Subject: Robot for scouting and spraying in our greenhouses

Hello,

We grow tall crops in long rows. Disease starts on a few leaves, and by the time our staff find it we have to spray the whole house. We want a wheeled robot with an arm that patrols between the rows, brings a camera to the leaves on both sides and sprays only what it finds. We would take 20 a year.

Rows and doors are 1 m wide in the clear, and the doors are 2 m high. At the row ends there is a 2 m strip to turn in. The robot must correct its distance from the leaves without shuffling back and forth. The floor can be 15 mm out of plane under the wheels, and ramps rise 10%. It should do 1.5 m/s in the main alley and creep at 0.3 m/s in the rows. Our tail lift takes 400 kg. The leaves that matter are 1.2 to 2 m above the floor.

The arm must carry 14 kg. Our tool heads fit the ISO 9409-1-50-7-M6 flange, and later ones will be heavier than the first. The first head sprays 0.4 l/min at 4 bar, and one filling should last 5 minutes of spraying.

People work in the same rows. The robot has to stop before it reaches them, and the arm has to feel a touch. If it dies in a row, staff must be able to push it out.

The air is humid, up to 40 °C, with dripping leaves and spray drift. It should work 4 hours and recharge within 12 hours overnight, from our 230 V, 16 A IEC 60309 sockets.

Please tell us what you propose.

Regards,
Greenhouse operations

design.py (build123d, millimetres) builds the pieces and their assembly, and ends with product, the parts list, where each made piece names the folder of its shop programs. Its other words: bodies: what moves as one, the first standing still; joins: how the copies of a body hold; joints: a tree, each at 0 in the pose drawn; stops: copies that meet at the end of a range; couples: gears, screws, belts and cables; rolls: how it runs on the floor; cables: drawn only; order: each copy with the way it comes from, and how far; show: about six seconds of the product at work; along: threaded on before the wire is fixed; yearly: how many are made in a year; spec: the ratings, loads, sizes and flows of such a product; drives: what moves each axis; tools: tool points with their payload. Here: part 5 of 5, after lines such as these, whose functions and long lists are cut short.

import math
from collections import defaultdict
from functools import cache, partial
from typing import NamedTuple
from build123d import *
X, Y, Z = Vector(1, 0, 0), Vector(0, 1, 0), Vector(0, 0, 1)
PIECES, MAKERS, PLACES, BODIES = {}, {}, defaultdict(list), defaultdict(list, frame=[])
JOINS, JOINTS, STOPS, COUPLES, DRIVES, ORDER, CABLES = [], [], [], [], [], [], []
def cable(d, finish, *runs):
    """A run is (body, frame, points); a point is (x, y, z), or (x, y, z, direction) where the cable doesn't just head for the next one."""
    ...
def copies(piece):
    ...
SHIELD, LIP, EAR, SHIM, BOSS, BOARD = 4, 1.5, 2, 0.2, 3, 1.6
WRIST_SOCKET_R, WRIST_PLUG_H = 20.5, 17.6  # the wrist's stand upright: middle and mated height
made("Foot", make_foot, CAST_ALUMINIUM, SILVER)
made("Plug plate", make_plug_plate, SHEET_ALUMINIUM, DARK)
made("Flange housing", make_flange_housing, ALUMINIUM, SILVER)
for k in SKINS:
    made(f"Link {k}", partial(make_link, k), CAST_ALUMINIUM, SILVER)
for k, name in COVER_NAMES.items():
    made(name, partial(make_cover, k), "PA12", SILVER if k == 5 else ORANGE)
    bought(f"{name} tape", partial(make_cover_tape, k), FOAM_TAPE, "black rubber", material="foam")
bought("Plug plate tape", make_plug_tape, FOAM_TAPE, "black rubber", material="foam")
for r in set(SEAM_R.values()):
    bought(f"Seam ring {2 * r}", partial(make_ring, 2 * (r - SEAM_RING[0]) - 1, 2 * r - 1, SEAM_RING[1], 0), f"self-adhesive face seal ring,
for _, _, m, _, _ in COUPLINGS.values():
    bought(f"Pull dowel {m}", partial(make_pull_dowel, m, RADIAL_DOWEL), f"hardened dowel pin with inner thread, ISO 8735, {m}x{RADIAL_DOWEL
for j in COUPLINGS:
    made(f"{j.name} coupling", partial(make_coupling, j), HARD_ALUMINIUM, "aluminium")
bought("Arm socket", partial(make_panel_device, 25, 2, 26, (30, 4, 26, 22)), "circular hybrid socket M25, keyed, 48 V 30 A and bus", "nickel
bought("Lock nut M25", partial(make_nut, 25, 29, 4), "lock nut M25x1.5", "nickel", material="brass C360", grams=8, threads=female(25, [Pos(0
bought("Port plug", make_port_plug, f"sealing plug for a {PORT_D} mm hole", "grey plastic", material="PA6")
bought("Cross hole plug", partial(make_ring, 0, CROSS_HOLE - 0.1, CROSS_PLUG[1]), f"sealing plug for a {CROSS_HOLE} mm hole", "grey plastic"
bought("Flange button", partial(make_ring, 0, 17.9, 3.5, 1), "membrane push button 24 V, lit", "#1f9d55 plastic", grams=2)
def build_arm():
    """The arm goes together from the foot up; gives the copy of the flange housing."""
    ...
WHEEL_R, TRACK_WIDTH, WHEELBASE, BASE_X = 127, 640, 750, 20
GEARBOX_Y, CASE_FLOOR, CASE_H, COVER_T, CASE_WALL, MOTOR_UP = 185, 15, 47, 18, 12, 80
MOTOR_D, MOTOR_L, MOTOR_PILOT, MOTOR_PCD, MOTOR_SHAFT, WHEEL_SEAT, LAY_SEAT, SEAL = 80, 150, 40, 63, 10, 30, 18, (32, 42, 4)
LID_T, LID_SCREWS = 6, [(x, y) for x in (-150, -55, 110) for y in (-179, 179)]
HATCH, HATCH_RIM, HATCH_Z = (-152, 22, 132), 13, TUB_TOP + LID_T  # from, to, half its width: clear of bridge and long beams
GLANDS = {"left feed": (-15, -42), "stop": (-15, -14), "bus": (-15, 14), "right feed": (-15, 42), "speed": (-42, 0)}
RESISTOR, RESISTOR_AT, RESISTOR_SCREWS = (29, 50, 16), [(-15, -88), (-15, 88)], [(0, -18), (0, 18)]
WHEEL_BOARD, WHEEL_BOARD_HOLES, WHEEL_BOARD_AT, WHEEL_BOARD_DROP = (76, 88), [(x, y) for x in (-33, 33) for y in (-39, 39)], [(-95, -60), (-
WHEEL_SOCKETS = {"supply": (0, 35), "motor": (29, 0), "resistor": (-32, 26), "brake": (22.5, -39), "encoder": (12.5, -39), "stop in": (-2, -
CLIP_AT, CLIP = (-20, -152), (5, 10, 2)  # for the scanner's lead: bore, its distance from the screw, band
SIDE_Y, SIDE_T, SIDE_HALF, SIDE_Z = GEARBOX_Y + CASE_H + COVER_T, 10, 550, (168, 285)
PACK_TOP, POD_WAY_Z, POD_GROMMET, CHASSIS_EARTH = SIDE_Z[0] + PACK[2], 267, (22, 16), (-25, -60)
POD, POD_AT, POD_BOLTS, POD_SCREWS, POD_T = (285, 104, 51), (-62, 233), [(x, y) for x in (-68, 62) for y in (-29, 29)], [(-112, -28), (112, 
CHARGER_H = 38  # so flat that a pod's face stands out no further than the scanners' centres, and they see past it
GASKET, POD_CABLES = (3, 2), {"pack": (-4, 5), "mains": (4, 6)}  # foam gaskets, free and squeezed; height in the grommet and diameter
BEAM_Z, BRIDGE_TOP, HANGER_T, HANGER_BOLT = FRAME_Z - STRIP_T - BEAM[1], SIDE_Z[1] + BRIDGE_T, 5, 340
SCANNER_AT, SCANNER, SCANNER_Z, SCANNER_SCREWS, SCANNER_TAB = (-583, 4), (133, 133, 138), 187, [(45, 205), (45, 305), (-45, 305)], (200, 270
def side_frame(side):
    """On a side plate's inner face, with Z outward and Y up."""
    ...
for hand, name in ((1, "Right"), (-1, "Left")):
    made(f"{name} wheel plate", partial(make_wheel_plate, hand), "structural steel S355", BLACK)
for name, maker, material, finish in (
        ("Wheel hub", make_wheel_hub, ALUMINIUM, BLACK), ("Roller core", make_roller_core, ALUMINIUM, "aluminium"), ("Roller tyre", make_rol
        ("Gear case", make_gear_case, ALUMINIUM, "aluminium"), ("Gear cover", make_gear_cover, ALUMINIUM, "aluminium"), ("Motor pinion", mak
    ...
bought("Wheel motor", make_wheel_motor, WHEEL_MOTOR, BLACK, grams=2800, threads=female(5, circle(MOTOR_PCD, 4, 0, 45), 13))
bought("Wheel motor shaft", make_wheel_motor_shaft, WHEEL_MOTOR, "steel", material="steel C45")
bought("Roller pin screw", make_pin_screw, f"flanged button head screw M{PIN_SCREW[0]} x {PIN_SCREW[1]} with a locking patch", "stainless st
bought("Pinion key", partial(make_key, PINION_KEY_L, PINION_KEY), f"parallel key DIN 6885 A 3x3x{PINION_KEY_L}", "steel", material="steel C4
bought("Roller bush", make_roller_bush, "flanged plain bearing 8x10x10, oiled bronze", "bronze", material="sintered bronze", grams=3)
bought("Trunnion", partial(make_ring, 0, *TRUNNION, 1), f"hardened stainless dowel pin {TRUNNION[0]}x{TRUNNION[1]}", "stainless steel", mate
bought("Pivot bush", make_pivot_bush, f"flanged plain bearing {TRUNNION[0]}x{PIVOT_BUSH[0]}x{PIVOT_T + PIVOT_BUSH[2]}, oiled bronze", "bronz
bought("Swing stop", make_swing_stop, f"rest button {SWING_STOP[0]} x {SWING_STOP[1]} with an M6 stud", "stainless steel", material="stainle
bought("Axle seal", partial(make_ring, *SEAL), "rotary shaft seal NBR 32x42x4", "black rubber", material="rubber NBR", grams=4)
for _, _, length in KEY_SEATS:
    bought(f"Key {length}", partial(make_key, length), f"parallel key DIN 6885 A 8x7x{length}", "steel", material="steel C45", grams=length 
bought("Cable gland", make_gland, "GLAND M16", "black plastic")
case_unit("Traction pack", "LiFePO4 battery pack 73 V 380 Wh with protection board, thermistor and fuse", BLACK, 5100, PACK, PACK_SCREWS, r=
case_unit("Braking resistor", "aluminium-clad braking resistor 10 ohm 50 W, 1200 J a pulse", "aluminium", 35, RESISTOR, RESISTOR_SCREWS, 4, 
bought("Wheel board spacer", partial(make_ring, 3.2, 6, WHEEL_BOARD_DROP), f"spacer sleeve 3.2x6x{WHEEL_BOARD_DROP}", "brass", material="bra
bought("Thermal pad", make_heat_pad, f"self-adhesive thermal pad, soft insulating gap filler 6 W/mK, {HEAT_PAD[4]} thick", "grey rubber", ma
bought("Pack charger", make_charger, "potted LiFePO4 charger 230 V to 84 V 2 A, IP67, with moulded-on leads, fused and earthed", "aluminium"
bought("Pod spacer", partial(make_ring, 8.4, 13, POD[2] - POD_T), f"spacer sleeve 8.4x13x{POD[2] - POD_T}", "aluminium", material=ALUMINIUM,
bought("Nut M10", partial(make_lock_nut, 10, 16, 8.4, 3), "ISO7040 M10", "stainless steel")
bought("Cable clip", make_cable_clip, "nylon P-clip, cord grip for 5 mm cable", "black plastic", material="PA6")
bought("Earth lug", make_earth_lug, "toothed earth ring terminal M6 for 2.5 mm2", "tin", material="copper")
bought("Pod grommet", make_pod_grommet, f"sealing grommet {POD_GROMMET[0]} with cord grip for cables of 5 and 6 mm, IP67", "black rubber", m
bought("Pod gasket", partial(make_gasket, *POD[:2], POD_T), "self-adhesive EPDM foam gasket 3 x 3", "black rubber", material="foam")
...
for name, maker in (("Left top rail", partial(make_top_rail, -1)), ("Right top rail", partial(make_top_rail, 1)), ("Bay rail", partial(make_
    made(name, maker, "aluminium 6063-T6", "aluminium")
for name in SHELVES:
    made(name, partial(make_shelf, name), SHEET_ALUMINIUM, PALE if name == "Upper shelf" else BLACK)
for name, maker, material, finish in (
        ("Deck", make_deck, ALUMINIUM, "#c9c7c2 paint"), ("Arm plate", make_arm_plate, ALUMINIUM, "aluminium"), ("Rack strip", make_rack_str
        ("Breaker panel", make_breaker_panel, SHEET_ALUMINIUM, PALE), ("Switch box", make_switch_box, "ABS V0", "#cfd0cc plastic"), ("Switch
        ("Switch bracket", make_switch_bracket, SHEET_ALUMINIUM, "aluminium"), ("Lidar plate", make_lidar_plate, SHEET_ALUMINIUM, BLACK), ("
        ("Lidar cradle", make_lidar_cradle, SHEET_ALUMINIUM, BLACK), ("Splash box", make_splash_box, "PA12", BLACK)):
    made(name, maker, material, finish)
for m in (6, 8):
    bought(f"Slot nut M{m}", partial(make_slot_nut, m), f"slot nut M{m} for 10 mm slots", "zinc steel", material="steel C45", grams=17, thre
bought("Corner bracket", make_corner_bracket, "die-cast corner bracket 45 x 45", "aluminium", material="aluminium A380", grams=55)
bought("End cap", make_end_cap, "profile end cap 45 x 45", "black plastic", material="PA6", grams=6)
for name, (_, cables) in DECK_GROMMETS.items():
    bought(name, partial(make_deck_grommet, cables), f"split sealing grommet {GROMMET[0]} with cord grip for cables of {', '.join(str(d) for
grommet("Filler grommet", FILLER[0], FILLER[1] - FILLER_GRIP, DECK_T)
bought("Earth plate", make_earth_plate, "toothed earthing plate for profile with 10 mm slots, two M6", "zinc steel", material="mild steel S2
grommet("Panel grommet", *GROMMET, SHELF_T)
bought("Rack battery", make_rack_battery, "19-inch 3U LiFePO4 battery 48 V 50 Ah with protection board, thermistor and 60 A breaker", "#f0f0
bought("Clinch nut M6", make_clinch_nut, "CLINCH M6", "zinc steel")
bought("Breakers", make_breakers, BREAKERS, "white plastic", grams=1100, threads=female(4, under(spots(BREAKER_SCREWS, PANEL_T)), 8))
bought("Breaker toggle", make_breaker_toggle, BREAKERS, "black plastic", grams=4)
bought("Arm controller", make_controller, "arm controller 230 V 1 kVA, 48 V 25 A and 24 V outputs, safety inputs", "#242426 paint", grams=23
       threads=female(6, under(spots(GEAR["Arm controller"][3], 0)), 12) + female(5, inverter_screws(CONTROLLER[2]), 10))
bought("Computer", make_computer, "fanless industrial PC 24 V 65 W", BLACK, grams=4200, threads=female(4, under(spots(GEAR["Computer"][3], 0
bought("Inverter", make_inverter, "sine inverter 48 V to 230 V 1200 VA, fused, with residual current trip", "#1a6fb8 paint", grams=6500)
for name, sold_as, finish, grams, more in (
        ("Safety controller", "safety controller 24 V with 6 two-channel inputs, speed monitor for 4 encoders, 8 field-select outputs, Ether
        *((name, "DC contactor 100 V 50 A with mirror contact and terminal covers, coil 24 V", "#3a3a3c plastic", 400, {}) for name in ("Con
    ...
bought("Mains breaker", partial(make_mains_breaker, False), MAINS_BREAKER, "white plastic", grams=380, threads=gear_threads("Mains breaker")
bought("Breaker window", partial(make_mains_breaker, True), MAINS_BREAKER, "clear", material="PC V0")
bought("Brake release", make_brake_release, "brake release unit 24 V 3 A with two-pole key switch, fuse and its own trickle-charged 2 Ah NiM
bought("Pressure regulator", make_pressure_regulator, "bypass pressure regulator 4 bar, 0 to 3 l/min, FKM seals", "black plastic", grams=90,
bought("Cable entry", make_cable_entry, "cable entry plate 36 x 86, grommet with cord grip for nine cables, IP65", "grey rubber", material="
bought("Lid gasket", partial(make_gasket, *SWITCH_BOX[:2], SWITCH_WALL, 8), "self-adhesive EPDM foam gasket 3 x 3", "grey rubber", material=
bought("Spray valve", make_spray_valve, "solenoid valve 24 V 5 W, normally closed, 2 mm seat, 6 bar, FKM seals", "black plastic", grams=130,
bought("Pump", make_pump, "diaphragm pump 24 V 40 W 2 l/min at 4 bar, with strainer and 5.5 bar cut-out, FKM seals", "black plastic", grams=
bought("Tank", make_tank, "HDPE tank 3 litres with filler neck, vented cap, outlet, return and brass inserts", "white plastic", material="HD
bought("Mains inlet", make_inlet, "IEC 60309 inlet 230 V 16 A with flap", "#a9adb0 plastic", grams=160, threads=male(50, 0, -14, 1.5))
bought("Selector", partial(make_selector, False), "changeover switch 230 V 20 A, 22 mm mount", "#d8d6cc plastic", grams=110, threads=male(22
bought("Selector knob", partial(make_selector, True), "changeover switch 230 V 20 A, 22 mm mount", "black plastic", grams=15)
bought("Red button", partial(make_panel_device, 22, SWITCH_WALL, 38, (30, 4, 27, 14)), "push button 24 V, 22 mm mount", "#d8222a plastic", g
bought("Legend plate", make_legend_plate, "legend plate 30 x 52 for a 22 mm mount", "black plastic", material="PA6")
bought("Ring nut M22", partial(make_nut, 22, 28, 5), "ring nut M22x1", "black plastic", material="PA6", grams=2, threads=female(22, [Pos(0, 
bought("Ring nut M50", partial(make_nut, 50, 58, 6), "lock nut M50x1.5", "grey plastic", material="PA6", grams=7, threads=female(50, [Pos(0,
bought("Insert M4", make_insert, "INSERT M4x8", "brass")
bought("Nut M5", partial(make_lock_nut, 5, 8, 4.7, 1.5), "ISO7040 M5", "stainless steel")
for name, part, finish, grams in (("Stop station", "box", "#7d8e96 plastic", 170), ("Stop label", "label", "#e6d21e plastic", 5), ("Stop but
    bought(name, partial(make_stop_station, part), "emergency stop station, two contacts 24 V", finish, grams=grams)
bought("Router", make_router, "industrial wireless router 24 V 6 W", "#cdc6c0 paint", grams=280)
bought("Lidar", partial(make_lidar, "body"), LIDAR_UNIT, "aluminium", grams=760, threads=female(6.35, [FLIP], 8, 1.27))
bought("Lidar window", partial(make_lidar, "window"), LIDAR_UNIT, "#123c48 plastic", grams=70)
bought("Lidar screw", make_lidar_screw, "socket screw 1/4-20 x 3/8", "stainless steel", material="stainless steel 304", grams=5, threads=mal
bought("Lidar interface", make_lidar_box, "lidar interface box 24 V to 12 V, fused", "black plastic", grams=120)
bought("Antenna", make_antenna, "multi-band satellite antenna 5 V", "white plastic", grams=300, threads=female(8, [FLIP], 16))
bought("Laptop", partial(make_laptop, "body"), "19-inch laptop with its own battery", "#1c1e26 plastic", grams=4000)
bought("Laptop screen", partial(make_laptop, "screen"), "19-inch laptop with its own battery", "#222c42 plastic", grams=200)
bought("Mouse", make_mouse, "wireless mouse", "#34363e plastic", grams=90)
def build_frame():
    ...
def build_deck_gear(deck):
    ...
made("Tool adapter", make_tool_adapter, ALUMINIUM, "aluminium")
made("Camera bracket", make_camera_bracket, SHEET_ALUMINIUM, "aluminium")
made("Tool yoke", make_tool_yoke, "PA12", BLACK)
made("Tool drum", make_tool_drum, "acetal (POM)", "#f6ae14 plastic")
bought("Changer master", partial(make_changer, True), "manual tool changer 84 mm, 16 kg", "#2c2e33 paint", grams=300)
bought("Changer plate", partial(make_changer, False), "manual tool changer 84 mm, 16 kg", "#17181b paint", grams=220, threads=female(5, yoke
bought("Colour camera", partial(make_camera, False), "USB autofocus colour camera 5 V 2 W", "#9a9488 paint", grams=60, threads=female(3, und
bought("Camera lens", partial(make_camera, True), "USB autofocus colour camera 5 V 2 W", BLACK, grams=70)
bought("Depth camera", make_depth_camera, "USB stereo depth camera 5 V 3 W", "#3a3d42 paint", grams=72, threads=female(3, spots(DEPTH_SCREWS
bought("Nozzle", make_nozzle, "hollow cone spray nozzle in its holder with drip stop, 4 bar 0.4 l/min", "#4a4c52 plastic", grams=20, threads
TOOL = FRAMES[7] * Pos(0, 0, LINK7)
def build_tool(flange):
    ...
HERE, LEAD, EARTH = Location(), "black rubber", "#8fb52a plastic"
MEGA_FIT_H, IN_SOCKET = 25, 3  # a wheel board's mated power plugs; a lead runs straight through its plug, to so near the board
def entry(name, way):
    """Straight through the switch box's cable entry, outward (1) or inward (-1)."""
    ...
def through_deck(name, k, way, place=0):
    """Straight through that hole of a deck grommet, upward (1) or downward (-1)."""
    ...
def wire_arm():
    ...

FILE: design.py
def wire_base():
    board_face = HATCH_Z - WHEEL_BOARD_DROP - BOARD
    mated = lambda name: MEGA_FIT_H if name in ("supply", "motor") else 7 if name in ("encoder", "bus in", "bus on") else WRIST_PLUG_H
    socket = lambda board, name, way: [(board[0] + WHEEL_SOCKETS[name][0], board[1] - WHEEL_SOCKETS[name][1], board_face - drop, way * Z) for drop in (mated(name), IN_SOCKET)][::way]
    left, right = WHEEL_BOARD_AT
    for end, contactor in zip((-1, 1), GEAR["Contactor"][1]):
        unit, body = unit_frame(end), UNIT_BODIES[end]
        through = lambda gland, *inside: (body, unit, (*GLANDS[gland], HATCH_Z + LID_T + 27, -Z), (*GLANDS[gland], HATCH_Z - 2, -Z), *inside)
        down = lambda x, y: [(330 + x, 190 + y, z, -Z) for z in (484, 445)]
        for side, gland, board, way in ((-1, "left feed", left, [(-42, -38, 236), (-66, -50, 200), (-90, -78, 202)]), (1, "right feed", right, [(-36, 40, 242), (-52, 32, 216), (-72, 27, 208, -X)])):
            cable(8, LEAD, ("frame", HERE, (contactor[0], contactor[1] + 12 * side, 563, Z), (contactor[0] + 30, 190 + 10 * side, 600 - 6 * end, X), (296, 190 + 7 * side, 595 - 6 * end), (330 - 4.5 * end, 190 + 4.5 * side, 555, -Z), *down(-4.5 * end, 4.5 * side),
                                  (300 + 20 * end, 112 + 10 * side, 400), (260 * end + 45 * (end > 0), -42 * side * end, 355)), through(gland, *way, *socket(board, "supply", 1)))
        cable(5, "#c9c2a0 plastic", ("frame", HERE, (301, 190 + 20 * end, 520, X), *down(0, 11.2 * end), (305 + 15 * end, 95, 395), (280 * end + 50 * (end > 0), 14 * end, 345)),
              through("stop", (-45, -12, 240), (-85, -14, 222), *socket(left, "stop in", 1)))
        cable(6, "#a9cbe8 plastic", ("frame", HERE, (200 + 20 * end, -65, 500, Y), (180 + 20 * end, -44 + 4 * end, 508, -X), (90, -41 + 4 * end, 512, -X), (60 + 6 * end, -41, 482, -Z), (60 + 6 * end, -41, 440, -Z),
                                     *([(-150, 20, 345), (-400, 70, 302), (-600, 90, 300), (-650, 20, 335), (-610, -40, 385), (-520, -30, 375), (-520, 40, 305), (-440, 45, 300), (-400, 25, 330)] if end < 0 else [(330, -30, 350)])),
              through("bus", (-50, 8, 236), (-105, 0, 222), (-126, -18, 228), *socket(left, "bus in", 1)))
        for way in (-1, 1):  # each encoder's safety output to the safety controller; both leads share a gland with a two-hole seal
            across, (u, v) = 60 + 6 * end + 2 * way, GLANDS["speed"]
            cable(4, "#d8b818 plastic", ("frame", HERE, (across + 10, 140, 545, -Y), (across + 2, 60, 552), (across, -25, 530), (across, -33, 482, -Z), (across, -33, 440, -Z), (60 + 120 * end, 2 * way - 5, 385), (BASE_X + 340 * end, 2 * way, 368 - 30 * (end < 0))),
                  (body, unit, *((u, v + 2 * way, z, -Z) for z in (HATCH_Z + LID_T + 27, HATCH_Z - 2)), (-28, 2 * way, 236), (0, 8 * way, 224), (15, way * (GEARBOX_Y - MOTOR_L), 222, way * Y)))
        for d, finish, name in ((3, LEAD, "bus"), (4, "#c9c2a0 plastic", "stop")):
            first, second = socket(left, f"{name} on", -1), socket(right, f"{name} in", 1)
            cable(d, finish, (body, unit, *first, ((first[0][0] + second[0][0]) / 2, (first[0][1] + second[0][1]) / 2, 212, Y), *second))
        for (x, y), (u, v) in zip(WHEEL_BOARD_AT, RESISTOR_AT):
            rear = math.copysign(GEARBOX_Y - MOTOR_L, y)
            cable(7, "#c8641e plastic", (body, unit, *socket((x, y), "motor", -1), (-55, 0.5 * y, 208), (-25, 0.3 * rear, 207), (0, rear, WHEEL_R + MOTOR_UP, (0, y, 0))))
            for d, finish, name, z in ((3, "#c0281e plastic", "brake", 200), (4, "grey plastic", "encoder", 185)):
                plug = socket((x, y), name, -1)
                cable(d, finish, (body, unit, *plug, (plug[0][0] + 12, plug[0][1] / 2, z + 5), (-40, 0.3 * rear, z - 5), (-15, rear, z, (0, y, 0))))
            cable(4, "white plastic", (body, unit, *socket((x, y), "resistor", -1), (x - 10, y - 20, 222), (-62, v, 228), (u - RESISTOR[0] / 2, v, HATCH_Z - RESISTOR[2] / 2, X)))
        over = lambda y, way: [(-545, y, BREAKER_Z + 33, way * Z), (-545, y, 706, way * Z), (-519, y, 732, way * X), (-100, y, 732, way * X)][::way]  # between the breakers and the controller's rear
        cable(8, LEAD, ("frame", HERE, (BASE_X + 90 * end, 100, PACK_TOP, Z), (75 if end > 0 else -95, 98, 325), (-45 + 10 * end, 115, 400), (-58, 150 + 5 * end, 510, Z), (-58, 150 + 5 * end, 560, Z), (-62, 90 + 10 * end, 700), *over(52 + 6 * end, -1)))
        cable(8, LEAD, ("frame", HERE, *over(11 + 6 * end, 1), (-25, 50 + 10 * end, 660), (20, 80 + 10 * end, 590), (contactor[0] - 35, 110 + 5 * end, 560), (contactor[0], 145, 550, Y)))
        cable(8, LEAD, ("frame", HERE, (BASE_X + 90 * end, -100, PACK_TOP, Z), (BASE_X + 90 * end, -10, 305), (BASE_X + 90 * end, 80, PACK_TOP, -Z)))
        side = side_frame(end)
        pack_z, mains_z = (POD_WAY_Z + up for up, _ in POD_CABLES.values())
        charger_z = SIDE_T + POD[2] - POD_T - CHARGER_H
        cable(5, LEAD, ("frame", side, (POD_AT[0], pack_z, charger_z, -Z), (POD_AT[0], pack_z, -14, -Z)))  # charger to pack
        pod, x = "left pod" if end < 0 else "right pod", BASE_X - end * POD_AT[0]
        cable(6, LEAD, ("frame", HERE, (-264, -268, 760 + 3 * end), (-225, -263, 774 + 10 * end, X), *entry(pod, 1), (-125, -215, 765 + 10 * end), (-70, -110, 745 + 5 * end), (8 * end, -20, 640), (8 * end, -20, 420),
                        (x + 25 * (end - 1) / 2, 95 * end, 315), (x + 25 * (end - 1) / 2, 135 * end, PACK_TOP + 6, end * Y)),
              ("frame", side, (POD_AT[0], mains_z, -8, Z), (POD_AT[0], mains_z, charger_z, Z)))  # mains to charger
        clip = (CLIP_AT[1] + CLIP[1], HATCH_Z + CLIP[0] / 2 + CLIP[2])
        cable(5, LEAD, ("frame", side, (SCANNER_AT[0] - 12, SCANNER_Z + SCANNER[2], 10, Y), (-565, 350, -5), (-530, 302, -45), (-490, 302, -110)),
              (body, unit, (CLIP_AT[0] - 10, *clip, X), (CLIP_AT[0] + 10, *clip, X), (45, -100, 305)),
              ("frame", HERE, (60 + 200 * end, -20, 370), (60, -41 + 7 * end, 440, Z), (60, -41 + 7 * end, 482, Z), (38, -10 + 7 * end, 520), (40, 100 + 10 * end, 515), (90 + 8 * end, 140, 520, Y)))


def wire_frame():
    run = lambda d, finish, *points: cable(d, finish, ("frame", HERE, *points))
    front, way_z = RACK_X - PANEL_T, BREAKER_Z + PANEL_WAY[1]
    lugs = [(x, y + 18, RAIL_Z - EARTH_PLATE[2] - 2.5) for x, y in FRAME_EARTH]
    for k, y in enumerate(BATTERY_SOCKETS):
        run(8, ("#3c5fa8 plastic", "#9a9ca0 plastic")[k], (front - 16, y, BATTERY_Z - 27, -X), (front - 48, y - 20, 505), (front - 5, PANEL_WAY[0] + 10 * k - 5, way_z, X), (front + 8, PANEL_WAY[0] + 10 * k - 5, way_z, X),
            (-545 - 10 * k, -120, way_z), (-550, 30 + 30 * k, way_z + 5), (-550, 50 + 30 * k, BREAKER_Z - 33, Z))
    run(12, LEAD, (-545, 120, BREAKER_Z + 33, Z), (-537, 130, 715, Z), (-515, 140, 742, X))  # breakers to inverter
    run(8, LEAD, (-545, 30, BREAKER_Z + 33, Z), (-545, 30, 708, Z), (-520, 30, 732, X), (-90, 30, 732, X), (-20, 40, 640), (20, 40, 540), (52, 40, 505, X))  # breakers to converters
    run(6, LEAD, (267, 40, 505, X), (313, 40, 505, X))
    run(6, LEAD, (450, 135, 505, -Y), (450, 97, 505, -Y))  # the charger feeds the rack battery back along the converters' line
    run(9, LEAD, (-225, 130, 760, X), (-150, 0, 755), (-125, -200, 745), *entry("inverter", -1), (-235, -260, 744), (-264, -271, 753))  # inverter to changeover switch
    (breaker_x, breaker_y), glands = GEAR["Mains breaker"][1][0], REAR_RAILS[1] + HALF + SHELF_T + GEAR["Mains breaker"][2][2] + 16
    for name, x, start in zip(("to breaker", "from breaker"), BREAKER_GLANDS, ([(-360, -272, 751, Y), (-335, -253, 751, X), (-230, -256, 754, X)], [(-264, -279, 753, X), (-230, -276, 762), (-190, -276, 763, X)])):  # inlet to mains breaker, and back to the changeover switch
        run(7, LEAD, *start, *entry(name, 1), (-128 + x / 3, -250 - x / 2, 795), (-105 + x / 2, -170, 832), (-30 + x, -20, 838), (breaker_x + x - 15, breaker_y - 60, 830), (breaker_x + x, breaker_y, glands + 10, -Z), (breaker_x + x, breaker_y, glands, -Z))
    run(6, LEAD, (-268, -272, 761), (-225, -279, 784, X), *entry("charger", 1), (-115, -225, 795), (-60, -120, 765), (0, 0, 660), (25, 70, 590), (300, 125, 590), (360, 150, 520), (385, 160, 505, X))
    run(4, EARTH, (-348, -278, 765, X), (-300, -281, 772), (-225, -279, 770), *entry("earth", 1), (-135, -245, 790), (*lugs[0], -Y))
    run(4, EARTH, (*lugs[1], Y), (-95, -215, 815), (-70, -80, 760), (-18, -5, 640), (-18, -5, 400), (-22, -10, 310), (CHASSIS_EARTH[0], CHASSIS_EARTH[1] + 18, BRIDGE_TOP + 3, -Y))
    for x, d, finish, *rest in (  # from the arm controller's plugs: mains, arm supply, arm bus, valve and pump, computer, safety controller
            (-133, 9, LEAD, (-128, -282, 660), (-135, -268, 710), *entry("controller", -1), (-235, -258, 728), (-264, -271, 746)),
            (-418, 11, LEAD, (-380, -290, 575), (-200, -285, 570), (-70, -230, 640), (10, -90, 680), (130, 30, 690), (160, 95, 690, Y)),
            (-364, 8, LEAD, (-330, -280, 590), (-120, -278, 590), (-50, -225, 650), *through_deck("Arm lead grommet", 1, 1), (-75, -205, 945), (-125, -240, 950), (-205, -215, 965), (-212, -152, 973, Y)),
            (-319, 5, "#d8b818 plastic", (-270, -296, 598), (-70, -250, 600), (0, -150, 595), (300, -105, 585), (337, -99, 581, X), (368, -95, 558, X), (378, -95, 558, X), (420, -80, 563), (440, -70, 541, -Z)),
            (-255, 6, "#d8b818 plastic", (-200, -292, 610), (-60, -235, 590), (0, -200, 560), (60, -190, 530, X)),
            (-178, 5, LEAD, (-110, -268, 585), (-40, -120, 600), (5, 130, 570), (50, 190, 540, X))):
        run(d, finish, (x, -249, 612, -Y), *rest)
    run(11, LEAD, (132.5, 140, 665, -X), (105, 140, 665, -X))  # arm contactor to shunt regulator, and on to the foot
    run(11, LEAD, (70, 105, 665, -Y), (45, 20, 710), (-35, -115, 790), *through_deck("Arm lead grommet", 0, 1), (-110, -215, 955), (-178, -195, 972), (-178, -152, 973, Y))
    run(4, LEAD, (187.5, 125, 670, X), (219, 125, 640, -Z), (219, 125, 622, -Z), (170, 120, 585), (115, 140, 560, Y))  # its coil
    run(5, "#c9c2a0 plastic", (240, 200, 665, -Y), (233, 150, 668), (231, 125, 640, -Z), (231, 125, 622, -Z), (265, 118, 565), (290, 145, 520, Y))  # brake release to the stop cables' terminals
    run(5, "#a9cbe8 plastic", (120, 140, 548, -Y), (120, 40, 552), (120, -65, 545, -Y))  # the scanners' data, from the safety controller to the computer
    run(5, "#c9c2a0 plastic", (-545, -290, 642 - STOP_GLAND[2], -Z), (-545, -279, 578), (-500, -262, 558, X), (-60, -258, 560, X), (-10, -150, 570), (12, 120, 555), (50, 170, 525, X))  # stop button
    run(4, "#c9c2a0 plastic", (-190, -280, 732, -Z), *entry("reset", 1), (-100, -262, 715), (-55, -200, 690), (-5, -60, 620), (15, 135, 575), (50, 180, 555, X))  # reset button
    run(4, LEAD, (400, 97, 515, Y), (500, 112, 560), (512, 95, 625, Z), (512, 95, 636, Z), (480, 55, 642), (370, -70, 638), (330, -136, 645, -Y))  # supply of the localisation unit
    run(4, LEAD, (100, 140, 535, -Y), (125, 124, 535, X), (270, 124, 535, X), (290, 145, 535, Y))  # safety controller to mains interlock, and on to both contactors' coils
    run(4, LEAD, (279, 190, 540, -X), (267, 190, 540, -X))
    run(4, LEAD, (192, 190, 540, X), (212, 190, 540, X))
    for x, y in GEAR["Precharge relay"][1]:  # two cores across its contactor's main terminals, and three to the coil's
        run(4, LEAD, (x - 18, y, 548, Z), (x - 18, y, 563, Z), (x - 18, y - 15, 578, -Y), (x - 18, y - 30, 563, -Z))
    run(5, LEAD, (120, 97, 505, Y), (100, 140, 500, Y))
    run(5, LEAD, (160, -17, 505, -Y), (160, -65, 505, -Y))
    run(5, LEAD, (360, 150, 520), (330, 155, 508), (301, 160, 505, -X))  # the interlock's coil hangs on the charger's mains lead
    run(4, LEAD, (440, -84, 528, -Y), (425, -112, 535), (398, -135, 540), (381, -180, 525, -Y), (395, -200, 516, X))  # the pump hangs on the valve's terminals
    run(8, "clear", (TANK_AT[0] + TANK_OUTLET[0], TANK_WAY[1], 611, -Z), (484, -108, 560, -Z), (506, -154, 521, -Y))  # tank to pump
    run(6, "#e39aa8 plastic", (532, -154, 521, Y), (522, -125, 508), (512, -97, 496, Y))  # pump to regulator, and on to the valve
    run(6, "#e39aa8 plastic", (483, -70, 496, -X), (472, -70, 496, -X))
    run(6, "clear", (512, -97, 519, -Y), (509, -119, 543, Z), (499, -111, 580), (TANK_AT[0] + TANK_RETURN[0], TANK_WAY[1], 611, Z))  # the surplus, back to the tank
    run(8, "clear", (SPLASH_BOX[1] + DRAIN[1], DRAIN[0], 485, X), (602, DRAIN[0], 459, -Z), (602, DRAIN[0], 150, -Z))  # drain
    run(5, LEAD, (85, -262, 780, Y), (130, -150, 720), (200, -106, 640, -Z), (200, -106, 573, -Z))  # router
    run(4, LEAD, (240, -170, 645, -X), (215, -130, 660), (200, -93, 630, -Z), (200, -93, 573, -Z))  # localisation unit
    run(6, LEAD, (ANTENNA_AT[0] - 8, ANTENNA_AT[1] + 22, DECK_Z + 10, Y), (552, -150, 925), (546, -97, 937, Y), *through_deck("Grommet", 0, -1, 1), (495, -55, 838), (400, -80, 800), (390, -170, 680), (360, -190, 645, -X))
    run(6, LEAD, (LIDAR_X + 51, 0, 988, X), (-470, 0, 950), (-430, -60, 909, X), (-370, -20, 909, Y), (-390, 40, 912), (-400, 85, 918, Y))
    run(6, LEAD, (-355, 110, 918, X), (-335, 170, 925), (-375, 200, 940), *through_deck("Grommet", 0, -1), (-370, 246, 838), (-150, 250, 790), (-30, 200, 680), (15, 150, 590), (50, -20, 560), (80, -65, 540, -Y))
    run(5, LEAD, (-17, -80, 922, -X), (-52, -105, 940), *through_deck("Arm lead grommet", 2, -1), (-20, -150, 640), (60, -150, 540, X))  # laptop


# ---------------------------------------------------------------- the whole robot
build_base()
DECK = build_frame()
FLANGE = build_arm()
build_tool(FLANGE)
build_deck_gear(DECK)
wire_arm()
wire_base()
wire_frame()

if __name__ == "__main__":
    assembly = Compound(children=[
        *copies("Drive housing"),  # Drive housing
        *copies("Wheel motor"),  # Wheel motor
        *copies("Wheel motor shaft"),  # Wheel motor shaft
        *copies("Pinion key"),  # Pinion key
        *copies("Motor pinion"),  # Motor pinion
        *copies("Layshaft"),  # Layshaft
        *copies("First wheel"),  # First wheel
        *copies("Axle"),  # Axle
        *copies("Key 14"),  # Key 14
        *copies("Axle wheel"),  # Axle wheel
        *copies("Gear cover"),  # Gear cover
        *copies("Gear case"),  # Gear case
        *copies("Bearing 6205 inner ring"),  # Bearing 6205 inner ring
        *copies("Bearing 6205 outer ring"),  # Bearing 6205 outer ring
        *copies("Bearing 6305 inner ring"),  # Bearing 6305 inner ring
        *copies("Bearing 6305 outer ring"),  # Bearing 6305 outer ring
        *copies("Bearing 6001 inner ring"),  # Bearing 6001 inner ring
        *copies("Bearing 6001 outer ring"),  # Bearing 6001 outer ring
        *copies("Axle seal"),  # Axle seal
        *copies("Dowel 5x18"),  # Dowel 5x18
        *copies("Cap screw M5x20"),  # Cap screw M5x20
        *copies("Cap screw M6x25"),  # Cap screw M6x25
        *copies("Axle sleeve"),  # Axle sleeve
        *copies("Key 28"),  # Key 28
        *copies("Cap screw M6x70"),  # Cap screw M6x70
        *copies("Drive lid"),  # Drive lid
        *copies("Cap screw M5x16"),  # Cap screw M5x16
        *copies("Cable clip"),  # Cable clip
        *copies("Button screw M4x8"),  # Button screw M4x8
        *copies("Drive hatch"),  # Drive hatch
        *copies("Cable gland"),  # Cable gland
        *copies("Braking resistor"),  # Braking resistor
        *copies("Button screw M4x12"),  # Button screw M4x12
        *copies("Wheel board spacer"),  # Wheel board spacer
        *copies("Thermal pad"),  # Thermal pad
        *copies("Wheel driver board"),  # Wheel driver board
        *copies("Cap screw M3x6"),  # Cap screw M3x6
        *copies("Rear drive housing"),  # Rear drive housing
        *copies("Rear gear cover"),  # Rear gear cover
        *copies("Trunnion"),  # Trunnion
        *copies("Pivot plate"),  # Pivot plate
        *copies("Pivot bush"),  # Pivot bush
        *copies("Side plate"),  # Side plate
        *copies("Button screw M8x25"),  # Button screw M8x25
        *copies("Countersunk screw M8x25"),  # Countersunk screw M8x25
        *copies("Pod grommet"),  # Pod grommet
        *copies("Pod gasket"),  # Pod gasket
        *copies("Right side plate"),  # Right side plate
        *copies("Pack tray"),  # Pack tray
        *copies("Traction pack"),  # Traction pack
        *copies("Button screw M6x12"),  # Button screw M6x12
        *copies("Cap screw M5x12"),  # Cap screw M5x12
        *copies("Side pod"),  # Side pod
        *copies("Pack charger"),  # Pack charger
        *copies("Button screw M5x10"),  # Button screw M5x10
        *copies("Pod spacer"),  # Pod spacer
        *copies("Cap screw M8x60"),  # Cap screw M8x60
        *copies("Scanner bracket"),  # Scanner bracket
        *copies("Scanner"),  # Scanner
        *copies("Scanner window"),  # Scanner window
        *copies("Scanner display"),  # Scanner display
        *copies("Button screw M5x12"),  # Button screw M5x12
        *copies("Wheel hub"),  # Wheel hub
        *copies("Right wheel plate"),  # Right wheel plate
        *copies("Button screw M6x16"),  # Button screw M6x16
        *copies("Roller core"),  # Roller core
        *copies("Roller tyre"),  # Roller tyre
        *copies("Roller bush"),  # Roller bush
        *copies("Roller pin"),  # Roller pin
        *copies("Roller pin screw"),  # Roller pin screw
        *copies("End washer"),  # End washer
        *copies("Cap screw M10x25"),  # Cap screw M10x25
        *copies("Left wheel plate"),  # Left wheel plate
        *copies("Bridge"),  # Bridge
        *copies("Swing stop"),  # Swing stop
        *copies("Earth lug"),  # Earth lug
        *copies("Button screw M6x8"),  # Button screw M6x8
        *copies("Narrow hanger"),  # Narrow hanger
        *copies("Cap screw M6x12"),  # Cap screw M6x12
        *copies("Wide hanger"),  # Wide hanger
        *copies("Long beam"),  # Long beam
        *copies("Crush sleeve"),  # Crush sleeve
        *copies("Cross beam"),  # Cross beam
        *copies("Shelf strip"),  # Shelf strip
        *copies("Gusset"),  # Gusset
        *copies("End gusset"),  # End gusset
        *copies("Button screw M10x70"),  # Button screw M10x70
        *copies("Nut M10"),  # Nut M10
        *copies("Front post"),  # Front post
        *copies("Slot nut M6"),  # Slot nut M6
        *copies("Slot nut M8"),  # Slot nut M8
        *copies("Middle post"),  # Middle post
        *copies("Rear post"),  # Rear post
        *copies("Cap screw M8x25"),  # Cap screw M8x25
        *copies("Bay rail"),  # Bay rail
        *copies("Button screw M8x50"),  # Button screw M8x50
        *copies("Rack strip"),  # Rack strip
        *copies("Clinch nut M6"),  # Clinch nut M6
        *copies("Controller shelf"),  # Controller shelf
        *copies("Panel grommet"),  # Panel grommet
        *copies("Arm controller"),  # Arm controller
        *copies("Inverter"),  # Inverter
        *copies("Lower shelf"),  # Lower shelf
        *copies("Splash box"),  # Splash box
        *copies("Computer"),  # Computer
        *copies("Button screw M4x10"),  # Button screw M4x10
        *copies("Safety controller"),  # Safety controller
        *copies("Contactor"),  # Contactor
        *copies("Precharge relay"),  # Precharge relay
        *copies("Mains interlock"),  # Mains interlock
        *copies("Converter"),  # Converter
        *copies("Battery charger"),  # Battery charger
        *copies("Spray valve"),  # Spray valve
        *copies("Pressure regulator"),  # Pressure regulator
        *copies("Pump"),  # Pump
        *copies("Upper shelf"),  # Upper shelf
        *copies("Localisation unit"),  # Localisation unit
        *copies("Shunt regulator"),  # Shunt regulator
        *copies("Arm contactor"),  # Arm contactor
        *copies("Mains breaker"),  # Mains breaker
        *copies("Breaker window"),  # Breaker window
        *copies("Brake release"),  # Brake release
        *copies("Tank"),  # Tank
        *copies("Stop station"),  # Stop station
        *copies("Stop label"),  # Stop label
        *copies("Stop button"),  # Stop button
        *copies("Cap screw M6x90"),  # Cap screw M6x90
        *copies("Rack battery"),  # Rack battery
        *copies("Breaker panel"),  # Breaker panel
        *copies("Breakers"),  # Breakers
        *copies("Breaker toggle"),  # Breaker toggle
        *copies("Left top rail"),  # Left top rail
        *copies("End cap"),  # End cap
        *copies("Right top rail"),  # Right top rail
        *copies("Cross rail"),  # Cross rail
        *copies("Corner bracket"),  # Corner bracket
        *copies("Button screw M8x16"),  # Button screw M8x16
        *copies("Switch bracket"),  # Switch bracket
        *copies("Earth plate"),  # Earth plate
        *copies("Switch box"),  # Switch box
        *copies("Cable entry"),  # Cable entry
        *copies("Insert M4"),  # Insert M4
        *copies("Lid gasket"),  # Lid gasket
        *copies("Button screw M5x16"),  # Button screw M5x16
        *copies("Nut M5"),  # Nut M5
        *copies("Switch lid"),  # Switch lid
        *copies("Mains inlet"),  # Mains inlet
        *copies("Selector"),  # Selector
        *copies("Selector knob"),  # Selector knob
        *copies("Legend plate"),  # Legend plate
        *copies("Red button"),  # Red button
        *copies("Ring nut M50"),  # Ring nut M50
        *copies("Ring nut M22"),  # Ring nut M22
        *copies("Cap screw M4x12"),  # Cap screw M4x12
        *copies("Router"),  # Router
        *copies("Cap screw M6x100"),  # Cap screw M6x100
        *copies("Deck"),  # Deck
        *copies("Arm lead grommet"),  # Arm lead grommet
        *copies("Tool lead grommet"),  # Tool lead grommet
        *copies("Grommet"),  # Grommet
        *copies("Antenna"),  # Antenna
        *copies("Filler grommet"),  # Filler grommet
        *copies("Arm plate"),  # Arm plate
        *copies("Cap screw M8x35"),  # Cap screw M8x35
        *copies("Dowel 6x16"),  # Dowel 6x16
        *copies("Plug plate"),  # Plug plate
        *copies("Arm socket"),  # Arm socket
        *copies("Lock nut M25"),  # Lock nut M25
        *copies("Foot"),  # Foot
        *copies("Cap screw M10x35"),  # Cap screw M10x35
        *copies("Plug plate tape"),  # Plug plate tape
        *copies("Large motor shaft"),  # Large motor shaft
        *copies("Large rotor"),  # Large rotor
        *copies("Large end shield"),  # Large end shield
        *copies("Bearing 6804 inner ring"),  # Bearing 6804 inner ring
        *copies("Bearing 6804 outer ring"),  # Bearing 6804 outer ring
        *copies("Large torque disc"),  # Large torque disc
        *copies("Large strain gauge"),  # Large strain gauge
        *copies("Arm shaft seal"),  # Arm shaft seal
        *copies("Large friction shim"),  # Large friction shim
        *copies("Gear 32 160 flexspline"),  # Gear 32 160 flexspline
        *copies("Large clamp plate"),  # Large clamp plate
        *copies("Large output flange"),  # Large output flange
        *copies("Arm nose seal"),  # Arm nose seal
        *copies("Large centre tube"),  # Large centre tube
        *copies("Large spline shim"),  # Large spline shim
        *copies("Gear 32 160 circular spline"),  # Gear 32 160 circular spline
        *copies("Cap screw M4x20"),  # Cap screw M4x20
        *copies("Large inner race"),  # Large inner race
        *copies("Large outer race"),  # Large outer race
        *copies("Dowel 4x24"),  # Dowel 4x24
        *copies("Large inner ring"),  # Large inner ring
        *copies("Arm cable bush"),  # Arm cable bush
        *copies("Countersunk screw M3x20"),  # Countersunk screw M3x20
        *copies("Large outer ring"),  # Large outer ring
        *copies("Large output seal"),  # Large output seal
        *copies("Large motor housing"),  # Large motor housing
        *copies("Large stator"),  # Large stator
        *copies("Cap screw M3x10"),  # Cap screw M3x10
        *copies("Shoulder brake"),  # Shoulder brake
        *copies("Shoulder brake hub"),  # Shoulder brake hub

        *copies("Arm board spacer"),  # Arm board spacer
        *copies("Arm motor encoder ring"),  # Arm motor encoder ring
        *copies("Dowel 3x24"),  # Dowel 3x24
        *copies("Gear 32 160 wave generator"),  # Gear 32 160 wave generator
        *copies("Large gear housing"),  # Large gear housing
        *copies("Cap screw M5x60"),  # Cap screw M5x60
        *copies("Arm joint board"),  # Arm joint board
        *copies("Arm output encoder ring"),  # Arm output encoder ring
        *copies("Arm tail bush"),  # Arm tail bush
        *copies("Seam ring 168"),  # Seam ring 168
        *copies("Cap screw M5x70"),  # Cap screw M5x70
        *copies("Large coupling"),  # Large coupling
        *copies("Cap screw M6x35"),  # Cap screw M6x35
        *copies("Link 1"),  # Link 1
        *copies("Pull dowel 6"),  # Pull dowel 6
        *copies("Cap screw M6x20"),  # Cap screw M6x20
        *copies("Seam ring 152"),  # Seam ring 152
        *copies("Link 2"),  # Link 2
        *copies("Cap screw M6x30"),  # Cap screw M6x30
        *copies("Medium motor shaft"),  # Medium motor shaft
        *copies("Medium rotor"),  # Medium rotor
        *copies("Medium end shield"),  # Medium end shield
        *copies("Medium torque disc"),  # Medium torque disc
        *copies("Medium strain gauge"),  # Medium strain gauge
        *copies("Medium friction shim"),  # Medium friction shim
        *copies("Gear 25 160 flexspline"),  # Gear 25 160 flexspline
        *copies("Medium clamp plate"),  # Medium clamp plate
        *copies("Cap screw M4x10"),  # Cap screw M4x10
        *copies("Medium output flange"),  # Medium output flange
        *copies("Medium centre tube"),  # Medium centre tube
        *copies("Medium spline shim"),  # Medium spline shim
        *copies("Gear 25 160 circular spline"),  # Gear 25 160 circular spline
        *copies("Cap screw M3x16"),  # Cap screw M3x16
        *copies("Medium inner race"),  # Medium inner race
        *copies("Medium outer race"),  # Medium outer race
        *copies("Dowel 4x20"),  # Dowel 4x20
        *copies("Medium inner ring"),  # Medium inner ring
        *copies("Countersunk screw M3x16"),  # Countersunk screw M3x16
        *copies("Medium outer ring"),  # Medium outer ring
        *copies("Medium output seal"),  # Medium output seal
        *copies("Medium motor housing"),  # Medium motor housing
        *copies("Medium stator"),  # Medium stator
        *copies("Arm brake"),  # Arm brake
        *copies("Arm brake hub"),  # Arm brake hub
        *copies("Gear 25 160 wave generator"),  # Gear 25 160 wave generator
        *copies("Medium gear housing"),  # Medium gear housing
        *copies("Cap screw M4x50"),  # Cap screw M4x50
        *copies("Seam ring 136"),  # Seam ring 136
        *copies("Cap screw M4x60"),  # Cap screw M4x60
        *copies("Medium coupling"),  # Medium coupling
        *copies("Cap screw M5x30"),  # Cap screw M5x30
        *copies("Link 3"),  # Link 3
        *copies("Pull dowel 5"),  # Pull dowel 5
        *copies("Link 4"),  # Link 4
        *copies("Cap screw M5x25"),  # Cap screw M5x25
        *copies("Gear 25 100 flexspline"),  # Gear 25 100 flexspline
        *copies("Gear 25 100 circular spline"),  # Gear 25 100 circular spline
        *copies("Gear 25 100 wave generator"),  # Gear 25 100 wave generator
        *copies("Link 5"),  # Link 5
        *copies("Small motor shaft"),  # Small motor shaft
        *copies("Small rotor"),  # Small rotor
        *copies("Small end shield"),  # Small end shield
        *copies("Bearing 6802 inner ring"),  # Bearing 6802 inner ring
        *copies("Bearing 6802 outer ring"),  # Bearing 6802 outer ring
        *copies("Small torque disc"),  # Small torque disc
        *copies("Small strain gauge"),  # Small strain gauge
        *copies("Wrist shaft seal"),  # Wrist shaft seal
        *copies("Small friction shim"),  # Small friction shim
        *copies("Gear 17 160 flexspline"),  # Gear 17 160 flexspline
        *copies("Small clamp plate"),  # Small clamp plate
        *copies("Cap screw M3x8"),  # Cap screw M3x8
        *copies("Small output flange"),  # Small output flange
        *copies("Wrist nose seal"),  # Wrist nose seal
        *copies("Small centre tube"),  # Small centre tube
        *copies("Small spline shim"),  # Small spline shim
        *copies("Gear 17 160 circular spline"),  # Gear 17 160 circular spline
        *copies("Cap screw M3x12"),  # Cap screw M3x12
        *copies("Small inner race"),  # Small inner race
        *copies("Small outer race"),  # Small outer race
        *copies("Dowel 4x18"),  # Dowel 4x18
        *copies("Small inner ring"),  # Small inner ring
        *copies("Wrist cable bush"),  # Wrist cable bush
        *copies("Small outer ring"),  # Small outer ring
        *copies("Small output seal"),  # Small output seal
        *copies("Small motor housing"),  # Small motor housing
        *copies("Small stator"),  # Small stator
        *copies("Cap screw M2.5x10"),  # Cap screw M2.5x10
        *copies("Wrist brake"),  # Wrist brake
        *copies("Wrist brake hub"),  # Wrist brake hub
        *copies("Wrist board spacer"),  # Wrist board spacer
        *copies("Wrist motor encoder ring"),  # Wrist motor encoder ring
        *copies("Dowel 3x20"),  # Dowel 3x20
        *copies("Gear 17 160 wave generator"),  # Gear 17 160 wave generator
        *copies("Small gear housing"),  # Small gear housing
        *copies("Cap screw M3x40"),  # Cap screw M3x40
        *copies("Wrist joint board"),  # Wrist joint board
        *copies("Cap screw M2.5x6"),  # Cap screw M2.5x6
        *copies("Wrist output encoder ring"),  # Wrist output encoder ring
        *copies("Wrist tail bush"),  # Wrist tail bush
        *copies("Link 6"),  # Link 6
        *copies("Seam ring 104"),  # Seam ring 104
        *copies("Cap screw M3x50"),  # Cap screw M3x50
        *copies("Flange housing"),  # Flange housing
        *copies("Flange button"),  # Flange button
        *copies("Port plug"),  # Port plug
        *copies("Cross hole plug"),  # Cross hole plug
        *copies("Shoulder cover tape"),  # Shoulder cover tape
        *copies("Shoulder cover"),  # Shoulder cover
        *copies("Elbow cover tape"),  # Elbow cover tape
        *copies("Elbow cover"),  # Elbow cover
        *copies("Forearm cover tape"),  # Forearm cover tape
        *copies("Forearm cover"),  # Forearm cover
        *copies("Wrist cover tape"),  # Wrist cover tape
        *copies("Wrist cover"),  # Wrist cover
        *copies("Dowel 6x12"),  # Dowel 6x12
        *copies("Tool adapter"),  # Tool adapter
        *copies("Camera bracket"),  # Camera bracket
        *copies("Colour camera"),  # Colour camera
        *copies("Camera lens"),  # Camera lens
        *copies("Nozzle"),  # Nozzle
        *copies("Button screw M3x8"),  # Button screw M3x8
        *copies("Depth camera"),  # Depth camera
        *copies("Changer master"),  # Changer master
        *copies("Changer plate"),  # Changer plate
        *copies("Tool yoke"),  # Tool yoke
        *copies("Tool drum"),  # Tool drum
        *copies("Lidar plate"),  # Lidar plate
        *copies("Lidar block"),  # Lidar block
        *copies("Countersunk screw M4x16"),  # Countersunk screw M4x16
        *copies("Lidar cradle"),  # Lidar cradle
        *copies("Lidar"),  # Lidar
        *copies("Lidar window"),  # Lidar window
        *copies("Lidar screw"),  # Lidar screw
        *copies("Cap screw M8x16"),  # Cap screw M8x16
        *copies("Lidar interface"),  # Lidar interface
        *copies("Laptop"),  # Laptop
        *copies("Laptop screen"),  # Laptop screen
        *copies("Mouse"),  # Mouse
    ])

product = {
    "name": "Greenhouse scouting and spraying robot",
    "yearly": 20,
    "pieces": PIECES,
    "bodies": BODIES,
    "joins": JOINS,
    "joints": JOINTS,
    "stops": STOPS,
    "couples": COUPLES,
    "drives": DRIVES,
    # With its full load outstretched, A2 holds 235 N m, and the rest of its peak brings it to full speed in 0.5 s.
    "tools": [{"on": FLANGE, "at": list(TOOL.position), "payload_kg": 14}],
    "rolls": {"along": [-1, 0, 0], "wheels": [[f"{name} wheel", *TYRES[name]] for name in WHEELS]},
    # Supply rails
    #   73 V, 24 A, twice: two fused packs in parallel > two-pole breaker on the panel, which isolates them > contactor > a lead of its own to J1 of each wheel board (Mega-Fit, 2 x 23 A).
    #     A precharge relay across each contactor fills the two boards' 780 uF through 22 ohm, and feeds the contactor's coil 0.2 s later; a stop drops both together.
    #     The charger in one pod fills each pair. Above 88 V each board switches its braking resistor on (J9, 770 W).
    #   48 V, 50 A: rack battery > breakers > inverter and both converters. The charger on the lower shelf fills it.
    #   230 V, 10 A: mains inlet > mains breaker, behind its window on the right side > the three chargers, the interlock's coil and the changeover switch, which gives the arm controller either mains or the inverter's 5 A.
    #   Earth: inlet > lugs on the frame's earthing plate > lug on the chassis. Controller, inverter and chargers are earthed by their cords, and the arm by its supply cable.
    #   48 V, 25 A: arm controller > arm contactor > shunt regulator > foot socket > J1 of the A1 board (3 x 8.5 A), and on from each J2 through the centre tube to the next J1, as loose PTFE cores in a braid, which bear the twist.
    #     The shunt regulator stays on the arm's side of the contactor, and burns what the arm gives back (250 W as A2 lowers the full load) at 52 V. Each board reads the rail and has a suppressor.
    #   24 V, 28 A: converters > localisation unit, safety controller and computer. The safety controller feeds the scanners; the computer feeds router and lidar interface in their data cables.
    #   24 V, 2 A, stop rail: the safety controller's instant contacts > mains interlock > J8 of one wheel board in each housing, and from its J10 to the other.
    #   24 V, 2 A, release line: the brake release's own battery > its key switch > the stop cables' third core > all four wheel brakes, past the boards' processors. The robot can then be pushed
    #     for an hour with every other supply dead; the switch's second pole holds the safety controller in its stop.
    #   24 V, switched by the arm controller's safety output: the joint boards' enable and the arm's brakes (1.7 A in the bus cable, on 3 A plugs; 0.25 A at the wrist), and spray valve and pump together (1.9 A).
    # Loads and sensors
    #   Arm motors, 16, 11 and 6 A peak: J3 of their own joint board, by the lead through the end shield. Brakes: J4. Strain gauges: J7. Both encoder rings are read on the board.
    #   Wheel motors, 12 A and 30 A peak: J3 of their wheel board; brake on J4 and encoder on J7. The bus runs from J6 to J5 of the next board; on the last one, JP1 is closed to end it.
    #   Flange button: J8 of the A7 board. Cameras: USB leads outside the arm to the computer. Lidar: its interface box, then the computer. Antenna: the localisation unit.
    #   Stop button and each scanner: an input pair of their own on the safety controller. It cuts the stop rail and the arm controller's switched 24 V, so on all eleven boards the brake closes and the motor loses its current.
    #   Scanner fields: the safety controller reads speed and direction from the four wheel encoders and selects the field, by the scanner's own lead. It reaches 1.2 m the way the robot goes at 2 m/s;
    #     in a row, at 0.3 m/s, 0.2 m that way and 0.1 m to the sides. A speed above the field's trips the stop.
    #   With the mains cord in, the interlock opens the stop rail and the wheel contactors' coils, and the robot cannot drive off.
    # Spray, 4 bar and 0.4 l/min: tank > pump > regulator > valve > hose > drip stop > nozzle. The pump runs steadily, and the regulator returns its other 1.6 l/min to the tank. The hoses are drawn as cables
    "cables": CABLES,
    "order": ORDER,
    "show": [{"move": {"roll": 400}, "seconds": 1.5},
             {"move": {"A1": 100, "A2": 5, "A4": -45, "A5": 82, "A6": 70, "A7": -50}, "seconds": 1.5},
             {"move": {"A1": 175, "A2": -10, "A3": 25, "A4": -60, "A6": 110}, "seconds": 1},
             {"move": {"A1": 26, "A2": -20, "A3": -20, "A4": -40, "A6": 130, "A7": 20}, "seconds": 1.5},
             {"move": {"A1": 0, "A2": 0, "A3": 0, "A4": 0, "A5": 0, "A6": 0, "A7": 0}, "seconds": 1.5}],
    "spec": {"grams": 280000, "volts": 48},
}
